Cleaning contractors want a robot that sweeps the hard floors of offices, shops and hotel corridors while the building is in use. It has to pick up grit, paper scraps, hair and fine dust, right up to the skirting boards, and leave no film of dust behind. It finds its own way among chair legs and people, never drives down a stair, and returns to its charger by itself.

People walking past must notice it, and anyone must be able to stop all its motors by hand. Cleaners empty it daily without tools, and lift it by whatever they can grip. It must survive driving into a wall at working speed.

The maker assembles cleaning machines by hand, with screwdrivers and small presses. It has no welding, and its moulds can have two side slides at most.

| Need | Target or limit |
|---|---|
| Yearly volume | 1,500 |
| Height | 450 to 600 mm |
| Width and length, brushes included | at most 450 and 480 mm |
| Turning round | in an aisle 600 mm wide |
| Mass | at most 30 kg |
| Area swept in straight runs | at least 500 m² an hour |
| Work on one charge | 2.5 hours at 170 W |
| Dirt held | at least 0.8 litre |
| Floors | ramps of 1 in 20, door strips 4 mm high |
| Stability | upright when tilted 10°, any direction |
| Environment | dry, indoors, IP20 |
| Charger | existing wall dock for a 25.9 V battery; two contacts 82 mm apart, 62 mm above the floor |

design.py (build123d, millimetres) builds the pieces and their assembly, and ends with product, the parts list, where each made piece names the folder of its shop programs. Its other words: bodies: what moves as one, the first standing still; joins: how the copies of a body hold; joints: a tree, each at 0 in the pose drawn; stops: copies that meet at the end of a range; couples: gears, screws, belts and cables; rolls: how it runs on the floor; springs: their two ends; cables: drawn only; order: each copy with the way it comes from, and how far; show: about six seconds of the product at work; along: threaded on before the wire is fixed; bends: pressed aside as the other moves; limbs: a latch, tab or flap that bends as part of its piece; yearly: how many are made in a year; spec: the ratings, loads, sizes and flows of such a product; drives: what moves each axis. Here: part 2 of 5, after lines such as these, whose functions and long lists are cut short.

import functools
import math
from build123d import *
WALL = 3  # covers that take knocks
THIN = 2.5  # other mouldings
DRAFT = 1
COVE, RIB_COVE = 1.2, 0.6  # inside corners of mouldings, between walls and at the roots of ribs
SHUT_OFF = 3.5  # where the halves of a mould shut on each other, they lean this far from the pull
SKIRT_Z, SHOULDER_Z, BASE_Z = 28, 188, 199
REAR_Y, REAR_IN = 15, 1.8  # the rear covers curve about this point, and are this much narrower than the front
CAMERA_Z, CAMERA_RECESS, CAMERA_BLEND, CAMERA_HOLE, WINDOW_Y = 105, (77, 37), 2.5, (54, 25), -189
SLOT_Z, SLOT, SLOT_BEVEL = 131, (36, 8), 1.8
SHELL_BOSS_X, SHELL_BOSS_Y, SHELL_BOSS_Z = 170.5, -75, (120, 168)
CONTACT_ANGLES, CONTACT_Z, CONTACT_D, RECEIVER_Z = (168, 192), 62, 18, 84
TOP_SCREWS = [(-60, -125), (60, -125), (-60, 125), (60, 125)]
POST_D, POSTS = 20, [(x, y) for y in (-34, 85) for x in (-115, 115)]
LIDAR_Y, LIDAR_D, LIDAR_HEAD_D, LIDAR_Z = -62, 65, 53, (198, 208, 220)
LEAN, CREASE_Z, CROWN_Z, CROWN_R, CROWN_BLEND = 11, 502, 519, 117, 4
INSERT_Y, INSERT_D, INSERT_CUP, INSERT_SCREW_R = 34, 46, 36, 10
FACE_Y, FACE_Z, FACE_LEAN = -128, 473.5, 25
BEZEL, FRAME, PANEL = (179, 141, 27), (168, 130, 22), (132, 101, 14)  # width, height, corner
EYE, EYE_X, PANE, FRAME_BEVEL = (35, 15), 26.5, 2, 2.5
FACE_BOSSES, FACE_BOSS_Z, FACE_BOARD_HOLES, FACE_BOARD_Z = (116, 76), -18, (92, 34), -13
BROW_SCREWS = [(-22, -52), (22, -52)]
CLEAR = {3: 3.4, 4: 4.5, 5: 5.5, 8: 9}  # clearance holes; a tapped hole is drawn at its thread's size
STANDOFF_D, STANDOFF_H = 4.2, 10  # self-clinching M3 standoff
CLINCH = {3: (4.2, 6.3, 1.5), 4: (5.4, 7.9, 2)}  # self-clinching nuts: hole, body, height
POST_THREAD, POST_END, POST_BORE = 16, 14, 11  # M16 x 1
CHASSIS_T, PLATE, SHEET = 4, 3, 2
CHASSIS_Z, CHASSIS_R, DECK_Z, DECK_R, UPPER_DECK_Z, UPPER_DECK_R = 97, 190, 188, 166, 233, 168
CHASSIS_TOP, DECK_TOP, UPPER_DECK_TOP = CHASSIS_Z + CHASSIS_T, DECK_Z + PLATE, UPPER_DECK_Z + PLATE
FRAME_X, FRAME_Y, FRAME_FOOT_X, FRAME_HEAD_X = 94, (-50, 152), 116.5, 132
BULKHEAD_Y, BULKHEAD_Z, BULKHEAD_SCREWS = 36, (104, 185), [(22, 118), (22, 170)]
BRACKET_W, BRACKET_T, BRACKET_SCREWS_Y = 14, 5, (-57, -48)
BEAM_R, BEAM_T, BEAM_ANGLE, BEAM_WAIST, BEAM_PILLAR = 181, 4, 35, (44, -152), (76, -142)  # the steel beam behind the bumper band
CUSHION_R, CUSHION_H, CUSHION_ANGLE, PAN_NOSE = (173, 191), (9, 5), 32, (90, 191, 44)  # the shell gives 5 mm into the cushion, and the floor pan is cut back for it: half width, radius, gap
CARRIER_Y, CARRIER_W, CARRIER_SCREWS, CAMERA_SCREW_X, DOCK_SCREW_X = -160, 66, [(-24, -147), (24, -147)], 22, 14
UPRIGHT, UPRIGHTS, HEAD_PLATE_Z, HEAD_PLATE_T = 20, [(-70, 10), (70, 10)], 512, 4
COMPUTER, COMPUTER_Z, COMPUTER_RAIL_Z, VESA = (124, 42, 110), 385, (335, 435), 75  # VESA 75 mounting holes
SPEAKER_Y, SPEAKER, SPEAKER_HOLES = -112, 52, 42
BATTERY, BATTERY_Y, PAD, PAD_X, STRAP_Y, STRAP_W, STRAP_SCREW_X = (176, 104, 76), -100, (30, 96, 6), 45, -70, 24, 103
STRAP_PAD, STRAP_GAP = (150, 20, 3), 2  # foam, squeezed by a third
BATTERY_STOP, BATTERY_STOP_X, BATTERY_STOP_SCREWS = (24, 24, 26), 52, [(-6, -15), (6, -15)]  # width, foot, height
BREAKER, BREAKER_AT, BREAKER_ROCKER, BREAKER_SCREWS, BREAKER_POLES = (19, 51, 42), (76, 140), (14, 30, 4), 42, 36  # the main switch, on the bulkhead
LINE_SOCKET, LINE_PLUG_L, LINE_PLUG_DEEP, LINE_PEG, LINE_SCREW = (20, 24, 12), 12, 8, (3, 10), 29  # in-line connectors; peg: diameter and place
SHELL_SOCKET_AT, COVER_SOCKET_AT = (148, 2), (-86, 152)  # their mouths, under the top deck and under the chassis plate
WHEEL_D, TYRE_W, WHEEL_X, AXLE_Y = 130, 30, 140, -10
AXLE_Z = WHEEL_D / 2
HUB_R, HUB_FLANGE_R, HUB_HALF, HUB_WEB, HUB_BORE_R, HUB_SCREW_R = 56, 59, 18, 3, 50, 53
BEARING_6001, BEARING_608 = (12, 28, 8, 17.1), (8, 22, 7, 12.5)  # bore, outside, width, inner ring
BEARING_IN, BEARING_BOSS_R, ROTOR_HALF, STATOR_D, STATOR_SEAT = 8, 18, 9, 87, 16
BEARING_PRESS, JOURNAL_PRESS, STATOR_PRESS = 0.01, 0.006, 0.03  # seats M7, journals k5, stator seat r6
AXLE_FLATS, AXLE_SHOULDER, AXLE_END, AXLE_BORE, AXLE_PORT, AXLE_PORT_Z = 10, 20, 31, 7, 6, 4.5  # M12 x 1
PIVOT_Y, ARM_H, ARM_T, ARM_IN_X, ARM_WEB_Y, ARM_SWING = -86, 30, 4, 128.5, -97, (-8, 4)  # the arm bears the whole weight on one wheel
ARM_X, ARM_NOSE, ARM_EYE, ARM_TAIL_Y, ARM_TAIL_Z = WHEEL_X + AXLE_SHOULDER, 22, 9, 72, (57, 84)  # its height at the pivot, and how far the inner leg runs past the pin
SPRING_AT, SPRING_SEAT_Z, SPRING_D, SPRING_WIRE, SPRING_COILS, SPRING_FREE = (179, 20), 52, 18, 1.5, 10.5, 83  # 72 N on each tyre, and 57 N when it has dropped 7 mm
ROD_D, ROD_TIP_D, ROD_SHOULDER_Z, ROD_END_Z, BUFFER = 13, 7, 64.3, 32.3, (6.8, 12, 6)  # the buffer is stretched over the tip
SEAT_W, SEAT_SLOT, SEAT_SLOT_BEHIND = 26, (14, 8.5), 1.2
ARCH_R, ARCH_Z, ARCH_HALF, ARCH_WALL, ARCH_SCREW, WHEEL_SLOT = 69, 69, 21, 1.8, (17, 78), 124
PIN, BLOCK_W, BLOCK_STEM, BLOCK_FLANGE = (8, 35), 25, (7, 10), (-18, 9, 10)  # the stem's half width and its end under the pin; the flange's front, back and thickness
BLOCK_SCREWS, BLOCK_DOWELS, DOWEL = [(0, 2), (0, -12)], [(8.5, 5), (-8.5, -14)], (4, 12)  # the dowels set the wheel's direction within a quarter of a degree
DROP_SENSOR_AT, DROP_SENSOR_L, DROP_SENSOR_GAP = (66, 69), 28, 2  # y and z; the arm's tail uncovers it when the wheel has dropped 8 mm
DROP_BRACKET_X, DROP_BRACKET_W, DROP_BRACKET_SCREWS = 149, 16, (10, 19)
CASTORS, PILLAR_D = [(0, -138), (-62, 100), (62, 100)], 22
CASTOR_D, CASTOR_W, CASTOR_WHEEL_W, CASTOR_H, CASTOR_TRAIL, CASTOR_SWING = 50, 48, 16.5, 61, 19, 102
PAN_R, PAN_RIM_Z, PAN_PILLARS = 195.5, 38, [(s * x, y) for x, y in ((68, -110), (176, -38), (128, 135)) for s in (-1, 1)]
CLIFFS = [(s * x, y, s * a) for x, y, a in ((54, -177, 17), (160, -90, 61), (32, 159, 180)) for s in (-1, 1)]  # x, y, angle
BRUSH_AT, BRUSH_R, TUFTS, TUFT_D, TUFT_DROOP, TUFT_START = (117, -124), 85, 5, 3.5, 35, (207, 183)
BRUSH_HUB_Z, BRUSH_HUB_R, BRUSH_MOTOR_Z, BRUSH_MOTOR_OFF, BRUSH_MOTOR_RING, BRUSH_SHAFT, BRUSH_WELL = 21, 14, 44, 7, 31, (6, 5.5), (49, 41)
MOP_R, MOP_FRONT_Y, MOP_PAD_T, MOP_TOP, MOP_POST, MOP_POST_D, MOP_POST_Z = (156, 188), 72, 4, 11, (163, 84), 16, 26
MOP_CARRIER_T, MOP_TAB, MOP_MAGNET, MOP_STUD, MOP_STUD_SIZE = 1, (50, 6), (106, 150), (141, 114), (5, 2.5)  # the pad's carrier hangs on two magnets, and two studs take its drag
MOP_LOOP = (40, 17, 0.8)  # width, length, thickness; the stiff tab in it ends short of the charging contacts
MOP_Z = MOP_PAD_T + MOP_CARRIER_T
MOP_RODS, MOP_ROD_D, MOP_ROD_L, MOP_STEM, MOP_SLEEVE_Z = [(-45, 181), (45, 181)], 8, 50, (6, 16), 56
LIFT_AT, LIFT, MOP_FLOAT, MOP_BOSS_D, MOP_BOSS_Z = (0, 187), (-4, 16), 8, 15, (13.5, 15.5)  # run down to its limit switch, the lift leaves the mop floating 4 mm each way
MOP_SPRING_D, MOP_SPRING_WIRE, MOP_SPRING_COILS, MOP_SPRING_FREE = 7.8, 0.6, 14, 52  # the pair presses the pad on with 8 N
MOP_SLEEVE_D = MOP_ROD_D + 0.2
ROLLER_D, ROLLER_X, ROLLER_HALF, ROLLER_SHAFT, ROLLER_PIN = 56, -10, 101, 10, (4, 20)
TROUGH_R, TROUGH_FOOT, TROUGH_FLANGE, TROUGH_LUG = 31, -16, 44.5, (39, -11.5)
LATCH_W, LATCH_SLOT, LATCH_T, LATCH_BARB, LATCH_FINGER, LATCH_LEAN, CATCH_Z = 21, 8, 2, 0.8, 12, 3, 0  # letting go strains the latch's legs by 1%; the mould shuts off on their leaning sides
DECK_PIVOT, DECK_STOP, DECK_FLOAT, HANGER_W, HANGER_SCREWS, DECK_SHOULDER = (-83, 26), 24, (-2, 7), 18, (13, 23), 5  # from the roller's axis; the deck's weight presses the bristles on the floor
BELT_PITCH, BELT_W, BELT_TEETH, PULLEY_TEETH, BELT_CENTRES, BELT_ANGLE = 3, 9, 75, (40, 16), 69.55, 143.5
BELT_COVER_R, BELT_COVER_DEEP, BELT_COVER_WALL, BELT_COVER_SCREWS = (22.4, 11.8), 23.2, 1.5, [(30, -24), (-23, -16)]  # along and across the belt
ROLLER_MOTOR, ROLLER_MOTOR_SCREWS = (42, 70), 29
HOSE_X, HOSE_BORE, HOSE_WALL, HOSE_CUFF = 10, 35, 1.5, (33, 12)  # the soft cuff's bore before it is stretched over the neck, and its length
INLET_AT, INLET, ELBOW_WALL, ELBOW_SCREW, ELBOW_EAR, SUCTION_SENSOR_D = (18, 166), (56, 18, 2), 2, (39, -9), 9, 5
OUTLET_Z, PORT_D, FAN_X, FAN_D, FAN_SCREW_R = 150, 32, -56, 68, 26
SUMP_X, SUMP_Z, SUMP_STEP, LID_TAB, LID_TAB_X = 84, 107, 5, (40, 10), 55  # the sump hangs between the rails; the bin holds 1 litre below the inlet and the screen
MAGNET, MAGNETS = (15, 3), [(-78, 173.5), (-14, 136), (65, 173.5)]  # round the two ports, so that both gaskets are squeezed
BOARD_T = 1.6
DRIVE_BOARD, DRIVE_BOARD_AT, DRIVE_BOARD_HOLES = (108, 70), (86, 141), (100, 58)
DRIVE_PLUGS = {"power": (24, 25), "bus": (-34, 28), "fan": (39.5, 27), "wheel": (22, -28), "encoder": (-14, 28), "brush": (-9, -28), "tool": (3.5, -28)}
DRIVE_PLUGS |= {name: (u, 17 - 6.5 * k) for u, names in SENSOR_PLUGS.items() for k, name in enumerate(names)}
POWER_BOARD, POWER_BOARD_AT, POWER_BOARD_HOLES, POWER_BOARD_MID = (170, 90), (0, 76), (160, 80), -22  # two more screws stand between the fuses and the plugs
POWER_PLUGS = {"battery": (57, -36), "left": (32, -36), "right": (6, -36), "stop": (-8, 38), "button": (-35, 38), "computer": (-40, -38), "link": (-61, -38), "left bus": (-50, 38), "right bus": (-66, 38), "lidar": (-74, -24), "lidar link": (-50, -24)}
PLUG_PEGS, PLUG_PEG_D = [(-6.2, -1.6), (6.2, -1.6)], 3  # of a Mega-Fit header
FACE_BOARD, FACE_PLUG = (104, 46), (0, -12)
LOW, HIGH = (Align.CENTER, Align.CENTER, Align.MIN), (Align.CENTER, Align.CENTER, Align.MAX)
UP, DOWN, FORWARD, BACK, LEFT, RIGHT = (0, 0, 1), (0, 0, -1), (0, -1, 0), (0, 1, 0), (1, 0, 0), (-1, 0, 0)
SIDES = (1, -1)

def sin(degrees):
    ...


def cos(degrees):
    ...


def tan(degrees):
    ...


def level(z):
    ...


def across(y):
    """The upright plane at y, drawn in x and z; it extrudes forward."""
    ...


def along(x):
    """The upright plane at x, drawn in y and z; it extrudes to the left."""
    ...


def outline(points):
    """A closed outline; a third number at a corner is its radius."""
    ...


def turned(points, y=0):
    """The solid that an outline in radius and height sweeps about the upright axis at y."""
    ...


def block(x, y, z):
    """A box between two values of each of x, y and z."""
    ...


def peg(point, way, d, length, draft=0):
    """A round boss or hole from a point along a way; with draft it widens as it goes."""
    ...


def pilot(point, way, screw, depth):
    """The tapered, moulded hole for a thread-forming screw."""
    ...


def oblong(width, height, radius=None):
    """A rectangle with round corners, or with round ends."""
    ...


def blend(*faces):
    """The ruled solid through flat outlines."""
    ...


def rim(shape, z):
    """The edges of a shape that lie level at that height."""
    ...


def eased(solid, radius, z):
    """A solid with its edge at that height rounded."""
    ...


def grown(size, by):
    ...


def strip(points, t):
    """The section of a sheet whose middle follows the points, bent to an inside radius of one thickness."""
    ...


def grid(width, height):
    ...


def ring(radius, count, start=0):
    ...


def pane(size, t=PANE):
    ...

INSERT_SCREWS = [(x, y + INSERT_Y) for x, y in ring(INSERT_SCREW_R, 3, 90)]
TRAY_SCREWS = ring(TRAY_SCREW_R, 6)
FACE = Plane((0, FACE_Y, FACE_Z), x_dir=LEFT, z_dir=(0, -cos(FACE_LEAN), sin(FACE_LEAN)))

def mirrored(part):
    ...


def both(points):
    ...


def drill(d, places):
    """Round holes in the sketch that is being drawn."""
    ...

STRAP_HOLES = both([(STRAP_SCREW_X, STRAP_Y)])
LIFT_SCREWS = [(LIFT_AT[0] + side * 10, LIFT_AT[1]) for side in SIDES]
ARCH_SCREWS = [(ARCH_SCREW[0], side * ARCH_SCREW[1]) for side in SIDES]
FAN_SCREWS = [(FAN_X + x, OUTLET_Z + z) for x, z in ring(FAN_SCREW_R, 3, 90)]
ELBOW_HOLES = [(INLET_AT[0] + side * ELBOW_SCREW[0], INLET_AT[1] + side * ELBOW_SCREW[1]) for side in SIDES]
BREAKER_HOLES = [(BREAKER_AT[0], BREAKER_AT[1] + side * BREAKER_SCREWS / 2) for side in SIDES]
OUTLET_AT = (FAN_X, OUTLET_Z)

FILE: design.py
def make_bulkhead():
    x, y, nose = FRAME_X - SHEET / 2, BULKHEAD_Y + SHEET / 2, BULKHEAD_SCREWS[0][0] - 8
    with BuildPart() as wall:
        extrude(level(BULKHEAD_Z[0]) * strip([(-x, nose), (-x, y), (x, y), (x, nose)], SHEET), amount=BULKHEAD_Z[1] - BULKHEAD_Z[0])
        with BuildSketch(across(BULKHEAD_Y)):
            for d, places in ((PORT_D, [OUTLET_AT]), (CLEAR[3], FAN_SCREWS + BREAKER_HOLES), (CLINCH[3][0], ELBOW_HOLES)):
                with Locations(places):
                    Circle(d / 2)
            with Locations(INLET_AT):
                RectangleRounded(*INLET)
            with Locations(BREAKER_AT):
                RectangleRounded(*grown(BREAKER_ROCKER[:2], 0.5), 1)
            with Locations((LID_TAB_X, BULKHEAD_Z[1])):
                RectangleRounded(LID_TAB[0] + 6, 7, 2)
            with Locations(OUTLET_AT), GridLocations(PORT_D / 3, 0, 2, 1):  # bars that keep fingers from the impeller when the bin is out
                Rectangle(SHEET, PORT_D + 2, mode=Mode.SUBTRACT)
        extrude(amount=-SHEET, mode=Mode.SUBTRACT)
        for y, z in BULKHEAD_SCREWS:
            add(peg((-FRAME_X, y, z), LEFT, CLINCH[4][0], 2 * FRAME_X), mode=Mode.SUBTRACT)
    return wall.part


LIDAR_SCREWS = [(x, y + LIDAR_Y) for x, y in ring(24, 3, 30)]
LIDAR_LEAD = (0, LIDAR_Y + 22)


def make_top_deck():
    with BuildPart() as deck:
        with BuildSketch(level(DECK_Z)):
            Circle(DECK_R)
            drill(POST_THREAD + 0.4, POSTS)
            drill(12, [LIDAR_LEAD])
            drill(CLEAR[3], LIDAR_SCREWS)
            drill(LINE_PEG[0] + 0.3, both([(SHELL_SOCKET_AT[0], SHELL_SOCKET_AT[1] + LINE_PEG[1])]))
            drill(3, TOP_SCREWS + both([(SHELL_SOCKET_AT[0], SHELL_SOCKET_AT[1] + LINE_SCREW)]))
        extrude(amount=PLATE)
    return deck.part


POST_H = UPPER_DECK_Z - DECK_TOP
POST_SKIN = [(POST_THREAD / 2 - 0.8, POST_H + POST_END), (POST_THREAD / 2, POST_H + POST_END - 0.8), (POST_THREAD / 2, POST_H), (POST_D / 2, POST_H)]
POST_RELIEF = (POST_THREAD - 1.5, 2)  # diameter, width
POST_MOUTH = [(POST_BORE / 2 + 0.8, POST_H + POST_END), (POST_BORE / 2, POST_H + POST_END - 0.8)]  # spares the cables


def make_post():
    with BuildPart() as post:
        half = [*POST_MOUTH[::-1], *POST_SKIN]
        add(turned([*half, *((r, POST_H - z) for r, z in half[::-1])]))
        for z in (-POST_RELIEF[1], POST_H):
            add(peg((0, 0, z), UP, POST_D, POST_RELIEF[1]) - peg((0, 0, z), UP, POST_RELIEF[0], POST_RELIEF[1]), mode=Mode.SUBTRACT)
    return post.part


POWER_BOARD_SEATS = grid(*POWER_BOARD_HOLES) + [(POWER_BOARD_MID, side * POWER_BOARD_HOLES[1] / 2) for side in SIDES]
POWER_BOARD_SCREWS = [(POWER_BOARD_AT[0] + u, POWER_BOARD_AT[1] + v) for u, v in POWER_BOARD_SEATS]
SPEAKER_SCREWS = [(x, y + SPEAKER_Y) for x, y in grid(SPEAKER_HOLES, SPEAKER_HOLES)]


def make_upper_deck():
    with BuildPart() as deck:
        with BuildSketch(level(UPPER_DECK_Z)):
            Circle(UPPER_DECK_R)
            drill(POST_THREAD + 1, POSTS)
            drill(SPEAKER - 6, [(0, SPEAKER_Y)])
            drill(CLEAR[5], UPRIGHTS)
            drill(CLEAR[3] + 0.4, TRAY_SCREWS)
            drill(STANDOFF_D, POWER_BOARD_SCREWS)
            drill(3, SPEAKER_SCREWS)
        extrude(amount=PLATE)
    return deck.part


UPRIGHT_L, UPRIGHT_CORE, UPRIGHT_TAP, UPRIGHT_LIP = HEAD_PLATE_Z - UPPER_DECK_TOP, 4.2, 12, 2


def upright_outline():
    """A 20 x 20 profile with four 6 mm slots."""
    half, lip = UPRIGHT / 2, UPRIGHT / 2 - UPRIGHT_LIP
    slot = [(half, 3), (lip, 3), (lip, 5.5), (6.6, 5.5), (4, 2.9)]
    side = [(half, 1 - half), *((x, -y) for x, y in slot), *slot[::-1], (half, half - 1)]
    return [(round(x * cos(a) - y * sin(a), 3), round(x * sin(a) + y * cos(a), 3)) for a in (0, 90, 180, 270) for x, y in side]


def make_upright():
    with BuildPart() as upright:
        with BuildSketch():
            add(outline(upright_outline()))
            Circle(UPRIGHT_CORE / 2, mode=Mode.SUBTRACT)
        extrude(amount=UPRIGHT_L)
        for z, way in ((0, UP), (UPRIGHT_L, DOWN)):
            add(peg((0, 0, z), way, 5, UPRIGHT_TAP), mode=Mode.SUBTRACT)
    return upright.part


def make_head_plate():
    with BuildPart() as plate:
        with BuildSketch(level(HEAD_PLATE_Z)):
            with Locations((0, (UPRIGHTS[0][1] + INSERT_Y) / 2)):
                RectangleRounded(2 * UPRIGHTS[1][0] + 32, 72, 10)
            drill(CLEAR[5], UPRIGHTS)
            drill(4, INSERT_SCREWS)
        extrude(amount=HEAD_PLATE_T)
    return plate.part


COMPUTER_Y = UPRIGHTS[0][1] - UPRIGHT / 2
COMPUTER_RAIL_SCREWS = [(x, z) for x, _ in UPRIGHTS for z in COMPUTER_RAIL_Z]
COMPUTER_SCREWS = [(x, z + COMPUTER_Z) for x, z in grid(VESA, VESA)]


def make_computer_carrier():
    with BuildPart() as plate:
        with BuildSketch(across(COMPUTER_Y)):
            with Locations((0, COMPUTER_Z)):
                RectangleRounded(2 * UPRIGHTS[1][0] + UPRIGHT, COMPUTER[2] + 20, 5)
                RectangleRounded(50, 50, 8, mode=Mode.SUBTRACT)
            drill(CLEAR[4], COMPUTER_RAIL_SCREWS + COMPUTER_SCREWS)
        extrude(amount=PLATE)
    return plate.part


def make_shell_bracket():
    """Its origin lies on the chassis plate, under the faces of the front shell's bosses."""
    heights, holes = [z - CHASSIS_TOP for z in SHELL_BOSS_Z], [y - SHELL_BOSS_Y for y in BRACKET_SCREWS_Y]
    with BuildPart() as bracket:
        extrude(along(0) * strip([(holes[1] + 7, BRACKET_T / 2), (BRACKET_T / 2, BRACKET_T / 2), (BRACKET_T / 2, heights[1] + 7)], BRACKET_T), amount=BRACKET_W / 2, both=True)
        for z in heights:
            add(peg((0, 0, z), BACK, CLEAR[4], BRACKET_T), mode=Mode.SUBTRACT)
        for y in holes:
            add(peg((0, y, 0), UP, CLEAR[4], BRACKET_T), mode=Mode.SUBTRACT)
    return bracket.part


BEAM_Z = CASTOR_H - BEAM_T


def make_bumper_beam():
    """Hangs on two pillars behind the band, and takes a blow to the chassis plate instead of the shell's screws."""
    (x, y), far = BEAM_PILLAR, BEAM_R + 10
    half = [(*BEAM_WAIST, 20), (x - 10, y + 12, 6), (x + 8, y + 12, 6), (BEAM_R * sin(BEAM_ANGLE), -BEAM_R * cos(BEAM_ANGLE)), (far * sin(BEAM_ANGLE), -far)]
    with BuildPart() as beam:
        with BuildSketch(level(BEAM_Z)) as plan:
            Circle(BEAM_R)
            add(outline([*half, *((-p[0], *p[1:]) for p in half[::-1])]), mode=Mode.INTERSECT)
            fillet([plan.vertices().sort_by(Axis.X)[k] for k in (0, -1)], 3)
            drill(CLEAR[8], both([BEAM_PILLAR]))
        extrude(amount=BEAM_T)
    return beam.part


def make_beam_cushion():
    """Its groove takes the edge of the beam."""
    (back, front), (high, nose) = CUSHION_R, CUSHION_H
    upper = [(front, nose / 2, 1.5), (BEAM_R + 2, high / 2), (back, high / 2, 1), (back, BEAM_T / 2), (BEAM_R, BEAM_T / 2)]
    section = outline([(r, BEAM_Z + BEAM_T / 2 + side * z, *radius) for side in SIDES for r, z, *radius in upper[::side]])
    with BuildPart() as cushion:
        add(Solid.revolve(Rot(0, 0, -90 - CUSHION_ANGLE) * (Plane.XZ * section), 2 * CUSHION_ANGLE, Axis.Z))
    return cushion.part


SENSOR_SCREWS = both([(CAMERA_SCREW_X, CAMERA_Z + 6), (DOCK_SCREW_X, SLOT_Z)])


def make_sensor_carrier():
    y, z = CARRIER_Y + SHEET / 2, CHASSIS_Z - SHEET / 2
    with BuildPart() as carrier:
        extrude(along(0) * strip([(CARRIER_SCREWS[0][1] + 7, z), (y, z), (y, SLOT_Z + 8)], SHEET), amount=CARRIER_W / 2, both=True)
        add(peg((*CASTORS[0], CHASSIS_Z), DOWN, PILLAR_D + 3, SHEET), mode=Mode.SUBTRACT)
        for x, y in CARRIER_SCREWS:
            add(peg((x, y, CHASSIS_Z), DOWN, CLEAR[4], SHEET), mode=Mode.SUBTRACT)
        for x, z in SENSOR_SCREWS:
            add(peg((x, CARRIER_Y, z), BACK, CLEAR[3], SHEET), mode=Mode.SUBTRACT)
    return carrier.part


BATTERY_Z = CHASSIS_TOP + PAD[2]
STRAP_Z = BATTERY_Z + BATTERY[2] + STRAP_GAP


def make_battery_strap():
    x, low, high, back = BATTERY[0] / 2 + 1.5, CHASSIS_TOP + SHEET / 2, STRAP_Z + SHEET / 2, BATTERY_Y + BATTERY[1] / 2 + 1.5
    half = [(STRAP_SCREW_X + 7, low), (x, low), (x, high)]
    with BuildPart() as strap:
        extrude(across(STRAP_Y) * strip(half + [(-u, v) for u, v in half[::-1]], SHEET), amount=STRAP_W / 2, both=True)
        extrude(along(0) * strip([(STRAP_Y, high), (back, high), (back, high - 15)], SHEET), amount=STRAP_W / 2, both=True)  # the lip behind the battery
        for x, y in STRAP_HOLES:
            add(peg((x, y, CHASSIS_TOP), UP, CLEAR[5], SHEET), mode=Mode.SUBTRACT)
    return strap.part


def make_battery_pad():
    """Solid rubber, so that the battery stays clear of the screw heads under it."""
    return pane((*PAD[:2], 5), PAD[2])


def make_strap_pad():
    return pane((*STRAP_PAD[:2], 3), STRAP_PAD[2])


def make_battery_stop():
    """Its origin lies on the chassis plate, under its face toward the battery."""
    wide, foot, high = BATTERY_STOP
    with BuildPart() as stop:
        extrude(along(0) * strip([(-foot, PLATE / 2), (-PLATE / 2, PLATE / 2), (-PLATE / 2, high)], PLATE), amount=wide / 2, both=True)
        for x, y in BATTERY_STOP_SCREWS:
            add(peg((x, y, 0), UP, CLEAR[4], PLATE), mode=Mode.SUBTRACT)
    return stop.part


def make_face_bracket():
    """Clamps the hood against the face frame with its two legs, and ties both to the crown of the upper shell."""
    web, leg, half = FACE_BOSS_Z - SHEET / 2, PANEL[0] / 2 + 11, FACE_BOSSES[1] / 2 + 6
    foot, knee_z = FACE.from_local_coords((0, 0, web)), CROWN_Z + SHEET / 2
    knee_y = foot.Y + (knee_z - foot.Z) * tan(FACE_LEAN)
    with BuildPart() as bracket:
        section = Plane(FACE.origin, x_dir=LEFT, z_dir=-FACE.y_dir) * strip([(-leg, -PANE - WALL), (-leg, web), (leg, web), (leg, -PANE - WALL)], SHEET)
        extrude(section, amount=half, both=True)
        extrude(along(0) * strip([(foot.Y, foot.Z), (knee_y, knee_z), (BROW_SCREWS[0][1] + 8, knee_z)], SHEET), amount=BROW_SCREWS[1][0] + 10, both=True)
        with BuildSketch(FACE.offset(FACE_BOSS_Z)):
            RectangleRounded(70, 50, 8)
            with Locations(grid(*FACE_BOSSES)):
                Circle(CLEAR[3] / 2)
        extrude(amount=-SHEET, mode=Mode.SUBTRACT)
        for x, y in BROW_SCREWS:
            add(peg((x, y, CROWN_Z), UP, CLINCH[4][0], SHEET), mode=Mode.SUBTRACT)
    return bracket.part


CONTACT_SKIN = [(1.9, -12), (2.5, -11.4), (2.5, 0), (CONTACT_D / 2, 0), (CONTACT_D / 2, 1.5), (CONTACT_D / 2 - 1, 2.5)]
CONTACT_RELIEF = (3.8, 1.5)


def make_charging_contact():
    with BuildPart() as contact:
        add(turned([(0, CONTACT_SKIN[0][1]), *CONTACT_SKIN, (0, CONTACT_SKIN[-1][1])]))
        add(peg((0, 0, 0), DOWN, 6, CONTACT_RELIEF[1]) - peg((0, 0, 0), DOWN, *CONTACT_RELIEF), mode=Mode.SUBTRACT)
    return contact.part


def bare_board(size, holes, *headers):
    with BuildPart(mode=Mode.PRIVATE) as board:
        with BuildSketch():
            RectangleRounded(*size, 3)
            drill(3.2, holes)
            for x, y in headers:
                drill(PLUG_PEG_D, [(x + u, y + v) for u, v in PLUG_PEGS])
        extrude(amount=BOARD_T)
    return board.part


def make_drive_board():
    return bare_board(DRIVE_BOARD, grid(*DRIVE_BOARD_HOLES), DRIVE_PLUGS["power"])


def make_power_board():
    return bare_board(POWER_BOARD, POWER_BOARD_SEATS, POWER_PLUGS["left"], POWER_PLUGS["right"])


def make_face_board():
    return bare_board(FACE_BOARD, grid(*FACE_BOARD_HOLES))


# ---- Wheel drive: z runs outward along the axle, from the middle of the wheel

SEAT_R, BEARING_OUT = (BEARING_6001[1] - BEARING_PRESS) / 2, BEARING_IN + BEARING_6001[2]
RIM_HALF = HUB_HALF - HUB_WEB
HUB_FLOAT, HUB_LIP_R, COVER_SPIGOT, TYRE_SEAT = 0.3, 12, 2.5, 0.05
HUB_SCREWS, HUB_TAP, HUB_SINK = ring(HUB_SCREW_R, 6), 7, 6.72  # ISO 10642 M3
HUB_INSIDE = [(HUB_BORE_R + 0.4, RIM_HALF), (HUB_BORE_R, RIM_HALF - 0.4), (HUB_BORE_R, -ROTOR_HALF), (HUB_BORE_R - 2, -ROTOR_HALF)]
HUB_SEAT = [(SEAT_R + 0.5, -BEARING_IN), (SEAT_R, -BEARING_IN - 0.5), (SEAT_R, -BEARING_OUT - HUB_FLOAT), (HUB_LIP_R, -BEARING_OUT - HUB_FLOAT), (HUB_LIP_R, -HUB_HALF)]
HUB_SKIN = [(HUB_R - 0.5, RIM_HALF), (HUB_R, RIM_HALF - 0.5), (HUB_R, -RIM_HALF), (HUB_FLANGE_R, -RIM_HALF)]
HUB_POCKET = [(HUB_BORE_R - 2.4, -RIM_HALF, 1.5), (BEARING_BOSS_R + 0.5, -RIM_HALF, 1.5), (BEARING_BOSS_R, -BEARING_IN)]  # left as cast
HUB_BACK = (HUB_FLANGE_R - 0.2, -HUB_HALF)
COVER_SKIN = [(HUB_BORE_R - 0.4, RIM_HALF - COVER_SPIGOT), (HUB_BORE_R - 0.02, RIM_HALF - COVER_SPIGOT + 0.4), (HUB_BORE_R - 0.02, RIM_HALF), (HUB_FLANGE_R, RIM_HALF)]

COVER_SEAT = [(SEAT_R + 0.5, BEARING_IN), (SEAT_R, BEARING_IN + 0.5), (SEAT_R, BEARING_OUT), (HUB_LIP_R, BEARING_OUT), (HUB_LIP_R, HUB_HALF)]
COVER_POCKET = [(HUB_BORE_R - 3, RIM_HALF - COVER_SPIGOT), (HUB_BORE_R - 3.3, RIM_HALF, 1), (BEARING_BOSS_R + 0.5, RIM_HALF, 1.5), (BEARING_BOSS_R, BEARING_IN)]  # left as cast
COVER_BACK = (HUB_FLANGE_R - 0.2, HUB_HALF)


def make_wheel_hub():
    with BuildPart() as hub:
        add(turned([*HUB_INSIDE, *HUB_POCKET, *HUB_SEAT, HUB_BACK, *HUB_SKIN[::-1]]))
        with Locations([(x, y, RIM_HALF) for x, y in HUB_SCREWS]):
            Hole(1.5, HUB_TAP)
            Hole(1.25, HUB_TAP + 2)
    return hub.part


def make_hub_cover():
    with BuildPart() as cover:
        add(turned([*COVER_SKIN[::-1], *COVER_POCKET, *COVER_SEAT, COVER_BACK]))
        with Locations([(x, y, HUB_HALF) for x, y in HUB_SCREWS]):
            CounterSinkHole(CLEAR[3] / 2, HUB_SINK / 2, HUB_WEB, 90)
    return cover.part


def make_tyre():
    r, half = WHEEL_D / 2, TYRE_W / 2
    grooves = [p for z in (-6, 6) for p in ((r, z - 1.2), (r - 1, z - 0.6), (r - 1, z + 0.6), (r, z + 1.2))]
    with BuildPart() as tyre:
        add(turned([(HUB_R + TYRE_SEAT, -half), (r, -half, 4), *grooves, (r, half, 4), (HUB_R + TYRE_SEAT, half)]))
    return tyre.part


AXLE_R = BEARING_6001[0] / 2
AXLE_IN_END, AXLE_THREAD_Z = -BEARING_OUT, AXLE_SHOULDER + 2
AXLE_JOURNAL_R, STATOR_SEAT_R, AXLE_MOUTH = AXLE_R + JOURNAL_PRESS / 2, (STATOR_SEAT + STATOR_PRESS) / 2, AXLE_BORE + 1.2
AXLE_SKIN = [
    (AXLE_R - 0.5, AXLE_IN_END), (AXLE_JOURNAL_R, AXLE_IN_END + 0.5), (AXLE_JOURNAL_R, -BEARING_IN), (STATOR_SEAT_R - 0.4, -BEARING_IN), (STATOR_SEAT_R, -BEARING_IN + 0.4), (STATOR_SEAT_R, BEARING_IN),
    (AXLE_JOURNAL_R, BEARING_IN), (AXLE_JOURNAL_R, BEARING_OUT), (AXLE_R - 0.02, BEARING_OUT + 1), (AXLE_R - 0.02, AXLE_END - 0.8), (AXLE_R - 0.8, AXLE_END),
]
AXLE_KEY = (STATOR_SEAT / 2 - 1, 1)  # the flat that keys the stator: its distance from the axis, and where it ends


def make_wheel_axle():
    with BuildPart() as axle:
        add(turned([(0, AXLE_IN_END), *AXLE_SKIN, (AXLE_MOUTH / 2, AXLE_END), (0, AXLE_END - AXLE_MOUTH / 2)]))
        add(peg((0, 0, AXLE_END), DOWN, AXLE_BORE, AXLE_END - 1), mode=Mode.SUBTRACT)
        add(peg((0, -STATOR_SEAT, AXLE_PORT_Z), BACK, AXLE_PORT, 2 * STATOR_SEAT), mode=Mode.SUBTRACT)  # the phase cores enter from above, the encoder's lead from below
        for side in SIDES:
            add(block((-10, 10), (side * AXLE_FLATS / 2, side * 10), (AXLE_SHOULDER - 1, AXLE_END)), mode=Mode.SUBTRACT)
        add(block((-10, 10), (AXLE_KEY[0], 10), (-BEARING_IN, AXLE_KEY[1])), mode=Mode.SUBTRACT)
    return axle.part


SPACER_SKIN = [(AXLE_R + 2.4, BEARING_OUT), (AXLE_R + 2.4, BEARING_OUT + 0.6), (HUB_LIP_R - 0.3, BEARING_OUT + 0.6), (HUB_LIP_R - 0.3, AXLE_SHOULDER)]
SPACER_BORE = [(AXLE_R + 0.4, BEARING_OUT), (AXLE_R + 0.05, BEARING_OUT + 0.35), (AXLE_R + 0.05, AXLE_SHOULDER)]


def make_axle_spacer():
    """Carries the nut's force to the bearing's inner ring; its rim closes the hub cover's lip but for a narrow gap."""
    with BuildPart() as spacer:
        add(turned([*SPACER_SKIN, *SPACER_BORE[::-1]]))
    return spacer.part


STATOR_LEADS_R = 21


def make_wheel_stator():
    """27 wound teeth on an aluminium spider, with its leads."""
    r, half = STATOR_D / 2, ROTOR_HALF - 1.5
    with BuildPart() as stator:
        with BuildSketch():
            Circle(r)
            Circle(r - 2, mode=Mode.SUBTRACT)
            with PolarLocations(r - 1, 27, 180 / 27):
                Rectangle(4, 2, mode=Mode.SUBTRACT)
            with PolarLocations(r - 9, 27):
                Rectangle(16, 4)
            Circle(r - 15.5)
            Circle(r - 19, mode=Mode.SUBTRACT)
        extrude(amount=half, both=True)
        with PolarLocations(r - 8.5, 27):
            Box(12, 6, 2 * half + 6)
        add(turned([(0, -7), (12, -7), (12, -4), (r - 18, -4), (r - 18, 0), (12, 0), (12, AXLE_KEY[1]), (0, AXLE_KEY[1])]))
        add(peg((0, 0, -8), UP, STATOR_SEAT, 10) & block((-10, 10), (-10, AXLE_KEY[0]), (-8, 2)), mode=Mode.SUBTRACT)
        add(block((-3, 3), (STATOR_LEADS_R, STATOR_LEADS_R + 3), (0, AXLE_PORT_Z + 1)))
        extrude(level(0) * Pos(0, 2 - STATOR_LEADS_R) * oblong(5, 10), amount=-4, mode=Mode.SUBTRACT)  # passes the encoder's lead
    return stator.part


def make_wheel_rotor():
    """30 magnets in a steel ring."""
    with BuildPart() as rotor:
        with BuildSketch():
            Circle(HUB_BORE_R - 0.03)
            Circle(STATOR_D / 2 + 3.2, mode=Mode.SUBTRACT)
            with PolarLocations(STATOR_D / 2 + 2.1, 30):
                Rectangle(3.2, 8)
        extrude(amount=ROTOR_HALF, both=True)
    return rotor.part


def washer(bore, outside, t):
    with BuildPart(mode=Mode.PRIVATE) as part:
        with BuildSketch():
            Circle(outside / 2)
            Circle(bore / 2, mode=Mode.SUBTRACT)
        extrude(amount=t)
    return part.part


def make_encoder_ring():
    return washer(2 * SEAT_R + 2, 2 * BEARING_BOSS_R + 4, 1.5)


def make_encoder_board():
    return washer(26, 46, 1.6)


def bearing_inner(size):
    return washer(size[0], size[3], size[2])


def bearing_outer(size):
    with BuildPart(mode=Mode.PRIVATE) as part:
        add(turned([(size[3] / 2 + 0.1, 0.4), (size[1] / 2 - 2, 0.4), (size[1] / 2 - 2, 0), (size[1] / 2, 0, 0.3), (size[1] / 2, size[2], 0.3), (size[1] / 2 - 2, size[2]), (size[1] / 2 - 2, size[2] - 0.4), (size[3] / 2 + 0.1, size[2] - 0.4)]))
    return part.part


BUSH_8, BUSH_6 = (8, 10, 5.5, 13), (6, 8, 4, 12)  # bore, outside, length, flange


def flanged_bush(size):
    """Its flange, 1 thick, lies on z = 0; its body points down, oversize for a reamed H7 seat."""
    bore, outside, length, flange = size[0], size[1] + 0.06, *size[2:]
    with BuildPart(mode=Mode.PRIVATE) as bush:
        add(turned([(bore / 2 + 0.02, 1 - length), (outside / 2 - 0.3, 1 - length), (outside / 2, 1.5 - length), (outside / 2, 0), (flange / 2, 0), (flange / 2, 1), (bore / 2 + 0.02, 1)]))
    return bush.part


@functools.cache
def make_left_arm():
    """It trails from a pivot ahead of the wheel: driving presses the tyre on the floor, and braking draws the rear of the robot down."""
    out, inner, web, seat_y = ARM_X + ARM_T / 2, ARM_IN_X + ARM_T / 2, ARM_WEB_Y - ARM_T / 2, SPRING_AT[1] - SEAT_W / 2
    low, high, belly = AXLE_Z - ARM_NOSE / 2, AXLE_Z + ARM_NOSE / 2, AXLE_Z - ARM_H / 2
    leg = [(PIVOT_Y, low), (AXLE_Y, belly), (seat_y - 9, belly, 4), (seat_y - 2, ARM_TAIL_Z[0], 2), *((ARM_TAIL_Y, z, 4) for z in ARM_TAIL_Z), (PIVOT_Y, high)]
    eye = [(PIVOT_Y, low), *((PIVOT_Y + ARM_EYE, z, ARM_EYE - 1) for z in (low, high)), (PIVOT_Y, high)]
    with BuildPart() as arm:
        extrude(level(AXLE_Z) * strip([(out, PIVOT_Y), (out, web), (inner, web), (inner, PIVOT_Y)], ARM_T), amount=ARM_NOSE / 2, both=True)
        for x, points in ((ARM_X, leg), (ARM_IN_X, eye)):
            extrude(along(x) * outline(points), amount=ARM_T)
        seat = SPRING_SEAT_Z - ARM_T / 2
        extrude(across(SPRING_AT[1]) * strip([(out, AXLE_Z), (out, seat), (SPRING_AT[0] + 10, seat)], ARM_T), amount=SEAT_W / 2, both=True)
        with BuildSketch(level(SPRING_SEAT_Z)), Locations((SPRING_AT[0], SPRING_AT[1] + SEAT_SLOT_BEHIND)):
            SlotOverall(*SEAT_SLOT, rotation=90)
        extrude(amount=-ARM_T, mode=Mode.SUBTRACT)
        with BuildSketch(along(ARM_X)), Locations((AXLE_Y, AXLE_Z)):
            Circle(AXLE_R + 0.15)
            Rectangle(ARM_H, AXLE_FLATS + 0.2, mode=Mode.INTERSECT)
        extrude(amount=ARM_T, mode=Mode.SUBTRACT)
        add(peg((ARM_IN_X, PIVOT_Y, AXLE_Z), LEFT, BUSH_8[1], ARM_X + ARM_T - ARM_IN_X), mode=Mode.SUBTRACT)
    return arm.part


def make_right_arm():
    return mirrored(make_left_arm())


BLOCK_TOP, (BLOCK_HALF, BLOCK_END), (BLOCK_FRONT, BLOCK_BACK, BLOCK_T) = CHASSIS_Z - AXLE_Z, BLOCK_STEM, BLOCK_FLANGE
BLOCK_NECK, BLOCK_TAP, DOWEL_DEEP = BLOCK_TOP - BLOCK_T, (12, 15), BLOCK_T + 1  # M5: depth of the thread, and of its drill
BLOCK_SECTION = [
    (BLOCK_HALF, -BLOCK_END), (BLOCK_HALF, BLOCK_NECK - 4), (BLOCK_BACK, BLOCK_NECK - 2), (BLOCK_BACK, BLOCK_TOP), (BLOCK_FRONT, BLOCK_TOP), (BLOCK_FRONT, BLOCK_NECK),
    (-BLOCK_HALF - 2, BLOCK_NECK), (-BLOCK_HALF, BLOCK_NECK - 2), (-BLOCK_HALF, 2 - BLOCK_END), (2 - BLOCK_HALF, -BLOCK_END),
]


def make_pivot_block():
    """Its origin is the middle of the pivot. It stands between the arm's legs, and a set screw locks the pin in it."""
    with BuildPart() as pivot:
        extrude(along(0) * outline(BLOCK_SECTION), amount=BLOCK_W / 2, both=True)
        add([peg((-BLOCK_W, 0, 0), LEFT, PIN[0], 2 * BLOCK_W), peg((0, 0, 0), DOWN, 4, BLOCK_END)], mode=Mode.SUBTRACT)
        for x, y in BLOCK_SCREWS:
            add([peg((x, y, BLOCK_TOP), DOWN, d, deep) for d, deep in zip((5, 4.2), BLOCK_TAP)], mode=Mode.SUBTRACT)
        for x, y in BLOCK_DOWELS:
            add(peg((x, y, BLOCK_TOP), DOWN, DOWEL[0], DOWEL_DEEP), mode=Mode.SUBTRACT)
    return pivot.part


def make_pivot_pin():
    """ISO 2338; it stands on z = 0."""
    with BuildPart() as pin:
        Cylinder(PIN[0] / 2, PIN[1], align=LOW)
        chamfer(pin.edges().filter_by(GeomType.CIRCLE), PIN[0] / 10)
    return pin.part


def make_sensor_bracket():
    """Its origin lies on the drop sensor's axis, in the face toward the arm."""
    top = CHASSIS_Z - DROP_SENSOR_AT[1]
    with BuildPart() as bracket:
        extrude(across(0) * strip([(-SHEET / 2, 0), (-SHEET / 2, top - SHEET / 2), (-DROP_BRACKET_SCREWS[1] - 6, top - SHEET / 2)], SHEET), amount=DROP_BRACKET_W / 2, both=True)
        add(peg((0, 0, 0), RIGHT, DROP_BRACKET_W, SHEET))
        add(peg((0, 0, 0), RIGHT, 8.4, SHEET), mode=Mode.SUBTRACT)
        for u in DROP_BRACKET_SCREWS:
            add(peg((-u, 0, top), DOWN, CLEAR[4], SHEET), mode=Mode.SUBTRACT)
    return bracket.part


ROD_L, TAP_4 = CHASSIS_Z - ROD_END_Z, (9, 12)  # M4: depth of the thread, and of its drill
ROD_SKIN = [(ROD_TIP_D / 2 - 0.4, 0), (ROD_TIP_D / 2, 0.4), (ROD_TIP_D / 2, ROD_SHOULDER_Z - ROD_END_Z), (ROD_D / 2, ROD_SHOULDER_Z - ROD_END_Z), (ROD_D / 2, ROD_L - 0.4), (ROD_D / 2 - 0.4, ROD_L)]


def tapped_end(z, way):
    return peg((0, 0, z), way, 4, TAP_4[0]) + peg((0, 0, z), way, 3.3, TAP_4[1])


def make_spring_rod():
    with BuildPart() as rod:
        add(turned([(0, 0), *ROD_SKIN, (0, ROD_L)]))
        add([tapped_end(0, UP), tapped_end(ROD_L, DOWN)], mode=Mode.SUBTRACT)
    return rod.part


SPRING_L = CHASSIS_Z - SPRING_SEAT_Z


def make_wheel_spring():
    return washer(SPRING_D - 2 * SPRING_WIRE, SPRING_D, SPRING_L)


def arch_body(out):
    """The room of a wheel above the chassis plate, and that much round it."""
    half, high = ARCH_HALF + out, ARCH_Z + ARCH_R + 5 - CHASSIS_TOP
    flanks = blend(level(0) * oblong(2 * half, 3 * ARCH_R, 1), level(high) * oblong(2 * (half - high * tan(0.6 * DRAFT)), 3 * ARCH_R, 1))
    body = (peg((-2 * half, 0, ARCH_Z - CHASSIS_TOP), LEFT, 2 * (ARCH_R + out), 4 * half) & flanks).solid()
    return body.fillet(1 + out, [edge for edge in body.edges() if edge.center().Z > 10])


def make_wheel_arch():
    """Keeps the leads off the tyre, and its dirt from the boards. Its origin lies on the chassis plate, over the axle; both screws stand clear of the top deck."""
    with BuildPart() as hood:
        add(arch_body(ARCH_WALL))
        extrude(Pos(ARCH_SCREW[0], 0) * oblong(10, 2 * ARCH_SCREW[1] + 10, 4), amount=THIN, dir=UP)
        add(arch_body(0), mode=Mode.SUBTRACT)
        with Locations([(x, y, THIN) for x, y in ARCH_SCREWS]):
            Hole((CLEAR[3] + 0.2) / 2, THIN)
    return hood.part


PILLAR_L = CHASSIS_Z - CASTOR_H
PILLAR_SKIN = [(PILLAR_D / 2 - 0.5, 0), (PILLAR_D / 2, 0.5), (PILLAR_D / 2, PILLAR_L - 0.5), (PILLAR_D / 2 - 0.5, PILLAR_L)]


def make_castor_pillar():
    with BuildPart() as pillar:
        add(turned([(4, 0), *PILLAR_SKIN, (4, PILLAR_L)]))
    return pillar.part


CASTOR_AXLE = Location((CASTOR_TRAIL, 0, CASTOR_D / 2 - CASTOR_H), (90, 0, 0))


def make_castor_stem():
    with BuildPart() as stem:
        Cylinder(4, 15, align=LOW)
        chamfer(stem.edges().sort_by(Axis.Z)[-1], 1)
        with BuildSketch():
            RegularPolygon(6.4, 6, major_radius=False)
        extrude(amount=-3)
        Cylinder(4, 25.5, align=HIGH)
    return stem.part


def make_castor_hood():
    gap = CASTOR_W - 2 * CASTOR_WHEEL_W
    with BuildPart() as hood:
        with BuildSketch(Plane.XZ), Locations((CASTOR_TRAIL, CASTOR_D / 2 - CASTOR_H)):
            Circle(CASTOR_D / 2 + 3)
            Rectangle(3 * CASTOR_D, 3 * CASTOR_D, rotation=35, align=(Align.CENTER, Align.MAX), mode=Mode.SUBTRACT)
        extrude(amount=CASTOR_W / 2 - 0.5, both=True)
        with Locations((0, 0, -3.2)):
            Cylinder(gap / 2 + 1.5, CASTOR_D / 2, align=HIGH)
        with Locations(CASTOR_AXLE):
            Cylinder(CASTOR_D * 0.3, gap)
            with Locations([(0, 0, side * (CASTOR_W + gap) / 4) for side in SIDES]):
                Cylinder(CASTOR_D / 2 + 1, CASTOR_WHEEL_W, mode=Mode.SUBTRACT)
            Cylinder(3, CASTOR_W - 8)
        Cylinder(4.1, 25.7, align=HIGH, mode=Mode.SUBTRACT)
    return hood.part


def make_castor_wheel():
    r, inner, outer = CASTOR_D / 2, CASTOR_W / 2 - CASTOR_WHEEL_W + 0.3, CASTOR_W / 2
    with BuildPart() as wheel:
        add(turned([(3.1, inner), (r, inner, 2.5), (r, outer, 2.5), (18, outer), (18, outer - 1.5), (6, outer - 1.5), (6, outer), (0, outer), (0, outer - 3.9), (3.1, outer - 3.9)]))
    return wheel.part


# ---- Floor pan, side brushes and mop

PAN_TOP = SKIRT_Z + THIN
BRUSH_MOTOR_HOLES = [(x, y - BRUSH_MOTOR_OFF) for x, y in ring(BRUSH_MOTOR_RING / 2, 6, 30) if abs(x) > 1]
BRUSH_MOTOR_PLACES = [Location(Plane((side * BRUSH_AT[0], BRUSH_AT[1], BRUSH_MOTOR_Z), x_dir=(0, side, 0), z_dir=DOWN)) for side in SIDES]
CLIFF_PLACES, CLIFF_EAR = [Location((x, y, PAN_TOP), (0, 0, angle)) for x, y, angle in CLIFFS], (0, 12, 8)


def pan_plan(z, inset):
    return level(z) * (Pos(0, (REAR_Y - REAR_IN) / 2) * oblong(2 * (PAN_R - REAR_IN - inset), 2 * (PAN_R - inset) + REAR_Y - REAR_IN))


def brush_well(side, inset):
    """The raised seat of a side brush motor, that far inside its skin."""
    def plan(z, out):
        return level(z) * Pos(side * (BRUSH_AT[0] - BRUSH_MOTOR_OFF), BRUSH_AT[1]) * oblong(*grown(BRUSH_WELL, out - inset))
    top = BRUSH_MOTOR_Z - inset
    return eased(blend(plan(SKIRT_Z + (-1 if inset else 1), 0.4), plan(top, 0)), COVE + THIN - inset, top)


def pan_pillar(x, y, inset):
    top = CHASSIS_Z - inset
    return eased(peg((x, y, top), DOWN, 15 - 2 * inset, top - SKIRT_Z + (1 if inset else -1), DRAFT), RIB_COVE, top)


def pan_openings():
    with BuildSketch(mode=Mode.PRIVATE) as openings:
        with Locations(both([(WHEEL_X, AXLE_Y)])):
            RectangleRounded(2 * HUB_HALF + 7, WHEEL_D, 5)
        with Locations((0, AXLE_Y - 3)):
            Rectangle(2 * WHEEL_X, 110)
        with Locations((0, AXLE_Y + TROUGH_FLANGE)):  # for the guard's latch
            RectangleRounded(LATCH_W + 14, 2 * LATCH_FINGER + 22, 4)
        with Locations((0, -PAN_R)):
            Rectangle(PAN_NOSE[2], 40)
        for d, places in ((CASTOR_SWING, CASTORS), (MOP_POST_D + 4, both([MOP_POST])), (MOP_BOSS_D + 4, [LIFT_AT]), (15, both([SPRING_AT])), (9, [p[:2] for p in CLIFFS])):
            with Locations(places):
                Circle(d / 2)
    return openings.sketch


def pan_relief():
    """The room that the front shell takes when it gives way to a blow."""
    def plan(z):
        half = PAN_NOSE[0] + (z - SKIRT_Z) * tan(SHUT_OFF)
        return level(z) * outline([(-half, -250), (half, -250), (half, -150), (-half, -150)])
    return blend(plan(SKIRT_Z), plan(PAN_RIM_Z + 1)) - peg((0, 0, SKIRT_Z), UP, 2 * PAN_NOSE[1], PAN_RIM_Z, -SHUT_OFF)


@functools.cache
def make_floor_pan(holes=True):
    with BuildPart() as pan:
        add(blend(pan_plan(SKIRT_Z, 0.3), pan_plan(PAN_RIM_Z, 0)))
        add(blend(pan_plan(PAN_TOP, THIN + 0.2), pan_plan(PAN_RIM_Z, THIN - 0.1)), mode=Mode.SUBTRACT)
        for inset, mode in ((0, Mode.ADD), (THIN, Mode.SUBTRACT)):
            add([*(brush_well(side, inset) for side in SIDES), *(pan_pillar(x, y, inset) for x, y in PAN_PILLARS)], mode=mode)
        for x, y in MOP_RODS:
            add(peg((x, y, MOP_SLEEVE_Z), DOWN, 12, MOP_SLEEVE_Z - PAN_TOP, DRAFT))
        for place in CLIFF_PLACES:
            add(place * peg(CLIFF_EAR, DOWN, 6, CLIFF_EAR[2], DRAFT))
        fillet(rim(pan, PAN_TOP), COVE)
        fillet(rim(pan, SKIRT_Z), THIN)
        add(pan_relief(), mode=Mode.SUBTRACT)
        extrude(level(SKIRT_Z) * pan_openings(), amount=THIN + COVE, mode=Mode.SUBTRACT)
        for place in BRUSH_MOTOR_PLACES:
            with BuildSketch(Plane(place)):
                Circle(6.2)
                with Locations(BRUSH_MOTOR_HOLES):
                    Circle(CLEAR[3] / 2)
            extrude(amount=THIN, mode=Mode.SUBTRACT)
        for x, y in PAN_PILLARS:
            add(peg((x, y, CHASSIS_Z), DOWN, CLEAR[5], THIN), mode=Mode.SUBTRACT)
        for x, y in MOP_RODS:
            add(peg((x, y, SKIRT_Z), UP, MOP_SLEEVE_D, MOP_SLEEVE_Z - SKIRT_Z) if holes else peg((x, y, SKIRT_Z), UP, MOP_SLEEVE_D - 1.8, MOP_SLEEVE_Z - SKIRT_Z, DRAFT), mode=Mode.SUBTRACT)
        for place in CLIFF_PLACES:
            add(place * pilot(CLIFF_EAR, DOWN, 2.9, CLIFF_EAR[2] + 0.7), mode=Mode.SUBTRACT)
    return pan.part


def make_brush_motor():
    """Its front face lies on z = 0, its shaft points up."""
    with BuildPart() as motor:
        add(turned([(0, 0), (18.5, 0), (18.5, -22), (17.25, -22), (17.25, -52.8, 2), (5, -52.8), (5, -55.3), (0, -55.3)], -BRUSH_MOTOR_OFF))
        Cylinder(6, 6, align=LOW)
        Cylinder(BRUSH_SHAFT[0] / 2 + 0.03, 12, mode=Mode.SUBTRACT)
        with Locations(BRUSH_MOTOR_HOLES):
            Hole(1.5, 3)
        with Locations([(side * 11, -BRUSH_MOTOR_OFF, -52.8) for side in SIDES]):
            Box(0.5, 3, 6, align=HIGH)
    return motor.part


def d_shaft(d, flat, z):
    return peg((0, 0, z[0]), UP, d, z[1] - z[0]) & block((-d, d), (-d, flat - d / 2), z)


def make_brush_shaft():
    with BuildPart() as shaft:
        add([peg((0, 0, -5.9), UP, BRUSH_SHAFT[0], 14.9), d_shaft(*BRUSH_SHAFT, (9, 21))])
        add(peg((0, 0, 21), DOWN, 3, 6), mode=Mode.SUBTRACT)
    return shaft.part


BRUSH_HUB_H, TUFT_MOUTH, TUFT_DEEP = 14, Vector(BRUSH_HUB_R - 2.5 * tan(TUFT_DROOP), 0, 2.5), 6
BRUSH_POCKETS = ring(9, TUFTS, 180 / TUFTS)
TUFT_WAY = Vector(cos(TUFT_DROOP), 0, -sin(TUFT_DROOP))


def tuft_channels():
    """The seats of the tufts. They are open below, so that the floor presses each tuft into its seat."""
    seat = Location(TUFT_MOUTH, (0, TUFT_DROOP, 0)) * arch(0, 0, TUFT_D / 2, -3 * TUFT_D, (-TUFT_DEEP - 0.5, 4))
    channel = seat - peg((0, 0, -10), UP, 11.2, 30, DRAFT)
    return [channel.rotate(Axis.Z, 360 / TUFTS * k) for k in range(TUFTS)]


def make_brush_hub():
    r, (d, flat) = BRUSH_HUB_R, BRUSH_SHAFT
    bore = lambda z, play: d_shaft(d + play, flat + play, (z, z + 1)).faces().sort_by(Axis.Z)[0]
    with BuildPart() as hub:
        add(turned([(0, 0), (r - 5 * tan(TUFT_DROOP), 0), (r, 5), (r - 0.2, 7), (6, 11), (5.5, BRUSH_HUB_H), (0, BRUSH_HUB_H)]))
        add([blend(bore(2, 0.02), bore(BRUSH_HUB_H, 0.25)), peg((0, 0, 0), UP, CLEAR[3], 2)], mode=Mode.SUBTRACT)
        for x, y in BRUSH_POCKETS:
            add(peg((x, y, 2.5), UP, 4.4, BRUSH_HUB_H, DRAFT), mode=Mode.SUBTRACT)
        add(tuft_channels(), mode=Mode.SUBTRACT)
    return hub.part


TUFT_ROWS = [(20, 18, 35, 3.4, 3.4), (32, 11, 25, 4, 3.2), (46, 6.2, 14, 5, 3), (60, 3.6, 8, 6.5, 2.8), (73, 2.1, 5, 8, 2.5), (BRUSH_R, 1.2, 3, 9.5, 2.2)]  # radius, height, droop, width, thickness


def make_bristle_tuft():
    """Drawn as it lies on the floor; its origin is the hub's."""
    stations = [(Plane(TUFT_MOUTH - TUFT_WAY * deep, x_dir=BACK, z_dir=TUFT_WAY), 3.4, 3.4) for deep in (TUFT_DEEP, -1)]
    stations += [(Plane((r, 0, z - BRUSH_HUB_Z), x_dir=BACK, z_dir=(cos(droop), 0, -sin(droop))), w, t) for r, z, droop, w, t in TUFT_ROWS]
    with BuildPart() as tuft:
        add(Solid.make_loft([Wire.make_ellipse(w / 2 + 0.01, t / 2, plane) for plane, w, t in stations]))
    return tuft.part


def mop_plan(inset):
    with BuildSketch(mode=Mode.PRIVATE) as plan:
        with Locations((0, REAR_Y)):
            Circle(MOP_R[1] - inset)
            Circle(MOP_R[0] + inset, mode=Mode.SUBTRACT)
        with Locations((0, MOP_FRONT_Y + inset)):
            Rectangle(500, 500, align=(Align.CENTER, Align.MIN), mode=Mode.INTERSECT)
        fillet(plan.vertices(), 6 - inset)
    return plan.face()


def mop_post(x, y, inset):
    return turned([(0, MOP_Z + (-1 if inset else 1)), (MOP_POST_D / 2 - inset, MOP_Z + (-1 if inset else 1)), (MOP_POST_D / 2 - inset - 0.4, MOP_POST_Z - inset, 3 - inset), (0, MOP_POST_Z - inset)]).moved(Location((x, y, 0)))


def mop_boss(inset):
    """The hollow boss that hangs on the head of the lift's shoulder screw."""
    top = MOP_BOSS_Z[1] - inset
    return peg((*LIFT_AT, top), DOWN, MOP_BOSS_D - 2 * inset, top - MOP_Z + (1 if inset else -1), DRAFT)


def make_mop_plate():
    with BuildPart() as plate:
        add(blend(level(MOP_Z) * mop_plan(0.2), level(MOP_TOP) * mop_plan(0)))
        add(blend(level(MOP_Z + THIN) * mop_plan(2.2), level(MOP_TOP) * mop_plan(2)), mode=Mode.SUBTRACT)
        for x, y in both([MOP_POST]):
            add(mop_post(x, y, 0))
            add(mop_post(x, y, 2), mode=Mode.SUBTRACT)
        add(mop_boss(0))
        add([mop_boss(MOP_BOSS_Z[1] - MOP_BOSS_Z[0]), peg((*LIFT_AT, MOP_TOP), UP, 6.5, 10)], mode=Mode.SUBTRACT)
        for x, y in MOP_RODS:
            add(peg((x, y, MOP_TOP), DOWN, 13, MOP_TOP - MOP_Z - 1, DRAFT))
            add(peg((x, y, MOP_TOP - THIN), DOWN, 8.6, MOP_TOP, DRAFT), mode=Mode.SUBTRACT)
            add(peg((x, y, MOP_TOP), DOWN, CLEAR[4] + 0.5, THIN), mode=Mode.SUBTRACT)
        for x, y in both([MOP_MAGNET]):
            add(peg((x, y, MOP_Z + MAGNET[1] + 2), DOWN, MAGNET[0] + 4, MAGNET[1] + 1, DRAFT))
            add(peg((x, y, MOP_Z), UP, MAGNET[0] + 0.1, MAGNET[1]), mode=Mode.SUBTRACT)
        for x, y in both([MOP_STUD]):
            add(peg((x, y, MOP_Z), DOWN, *MOP_STUD_SIZE, -15))
    return plate.part


def make_mop_carrier():
    """With the mop lifted, it is drawn down and out behind by its loop, with the pad, to be washed."""
    with BuildPart() as carrier:
        with BuildSketch(level(MOP_PAD_T)):
            add(mop_plan(0))
            with Locations((0, REAR_Y + MOP_R[1])):
                RectangleRounded(MOP_TAB[0], 2 * MOP_TAB[1], 3)
            drill(MOP_BOSS_D - 3, [LIFT_AT])
            drill(MOP_STUD_SIZE[0] + 0.5, both([MOP_STUD]))
        extrude(amount=MOP_CARRIER_T)
    return carrier.part


def make_mop_loop():
    """Soft webbing, glued to both faces of the carrier's tab; it folds against the dock."""
    wide, long, t = MOP_LOOP
    front, low, high = REAR_Y + MOP_R[1] + 1, MOP_PAD_T, MOP_Z
    back = front + long
    with BuildPart() as loop:
        extrude(along(0) * outline([(front, low - t), (back, low - t, 1), (back, high + t, 1), (front, high + t), (front, high), (back - t, high), (back - t, low), (front, low)]), amount=wide / 2, both=True)
    return loop.part


def make_mop_pad():
    with BuildPart() as pad:
        with BuildSketch():
            add(mop_plan(0.5))
            drill(MOP_BOSS_D - 3, [LIFT_AT])
            drill(MOP_STUD_SIZE[0] + 2, both([MOP_STUD]))
        extrude(amount=MOP_PAD_T)
    return pad.part


MOP_ROD_END, MOP_SPRING_Z = MOP_ROD_L + MOP_STEM[1], MOP_TOP + MOP_ROD_L
MOP_ROD_SKIN = [(MOP_ROD_D / 2 - 0.4, 0), (MOP_ROD_D / 2 - 0.04, 0.4), (MOP_ROD_D / 2 - 0.04, MOP_ROD_L), (MOP_STEM[0] / 2, MOP_ROD_L), (MOP_STEM[0] / 2, MOP_ROD_END - 1), (MOP_STEM[0] / 2 - 0.8, MOP_ROD_END)]


def make_mop_rod():
    with BuildPart() as rod:
        add(turned([(0, 0), *MOP_ROD_SKIN, (0, MOP_ROD_END)]))
        add(tapped_end(0, UP), mode=Mode.SUBTRACT)
    return rod.part


def make_mop_spring():
    return washer(MOP_SPRING_D - 2 * MOP_SPRING_WIRE, MOP_SPRING_D, CHASSIS_Z - MOP_SPRING_Z)


LIFT_BODY, LIFT_ROD, LIFT_TAP, LIFT_END_Z = (32, 20, 56), (10, 30), 12, MOP_BOSS_Z[1] + MOP_FLOAT


def make_lift_actuator():
    """Its mounting face lies on z = 0."""
    d, piston = LIFT_ROD[0], LIFT_END_Z + LIFT_ROD[1] - CHASSIS_Z
    with BuildPart() as body:
        extrude(oblong(*LIFT_BODY[:2], 4), amount=-LIFT_BODY[2])
        add([peg((0, 0, piston + LIFT[0]), UP, d + 4.1, 6 + LIFT[1] - LIFT[0]), peg((0, 0, piston), DOWN, d + 0.1, 40)], mode=Mode.SUBTRACT)
        with Locations([(x - LIFT_AT[0], 0) for x, _ in LIFT_SCREWS]):
            Hole(1.5, 7)
    return body.part


def make_lift_rod():
    with BuildPart() as rod:
        add([peg((0, 0, 0), UP, *LIFT_ROD), peg((0, 0, LIFT_ROD[1]), UP, LIFT_ROD[0] + 4, 6)])
        add(peg((0, 0, 0), UP, 5, LIFT_TAP), mode=Mode.SUBTRACT)
    return rod.part


# ---- Roller deck: the origin is the middle of the roller

NECK_X, LUG_PILOT, TROUGH_LUGS = HOSE_X - ROLLER_X, 8, [(side * TROUGH_LUG[0], TROUGH_LUG[1]) for side in SIDES]
MOTOR_AT = (BELT_CENTRES * cos(BELT_ANGLE), BELT_CENTRES * sin(BELT_ANGLE))
MOTOR_HOLES = [(MOTOR_AT[0] + u, MOTOR_AT[1] + v) for u, v in ring(ROLLER_MOTOR_SCREWS / 2, 2, BELT_ANGLE + 90)]
BELT_COVER_HOLES = [(u * cos(BELT_ANGLE) - v * sin(BELT_ANGLE), u * sin(BELT_ANGLE) + v * cos(BELT_ANGLE)) for u, v in BELT_COVER_SCREWS]
STOP_AT = (DECK_PIVOT[0], DECK_PIVOT[1] + DECK_STOP)

def arch(y, z, r, foot, x):
    """A round top of radius r about y, z on drafted legs down to foot, between two values of x."""
    top = Edge.make_three_point_arc((y - r * cos(2), z + r * sin(2)), (y, z + r), (y + r * cos(2), z + r * sin(2)))
    wide = r / cos(2) + (z - foot) * tan(2)
    legs = Wire.make_polygon([top @ 1, (y + wide, foot), (y - wide, foot), top @ 0], close=False)
    return Solid.extrude(along(x[0]) * Face(Wire([top, *legs.edges()])), (x[1] - x[0], 0, 0))


def high_and_long(edge):
    """Whether an edge runs along the roller, above it."""
    return (edge @ 0.5).Z > TROUGH_R / 2 and abs((edge % 0.5).X) > 0.5
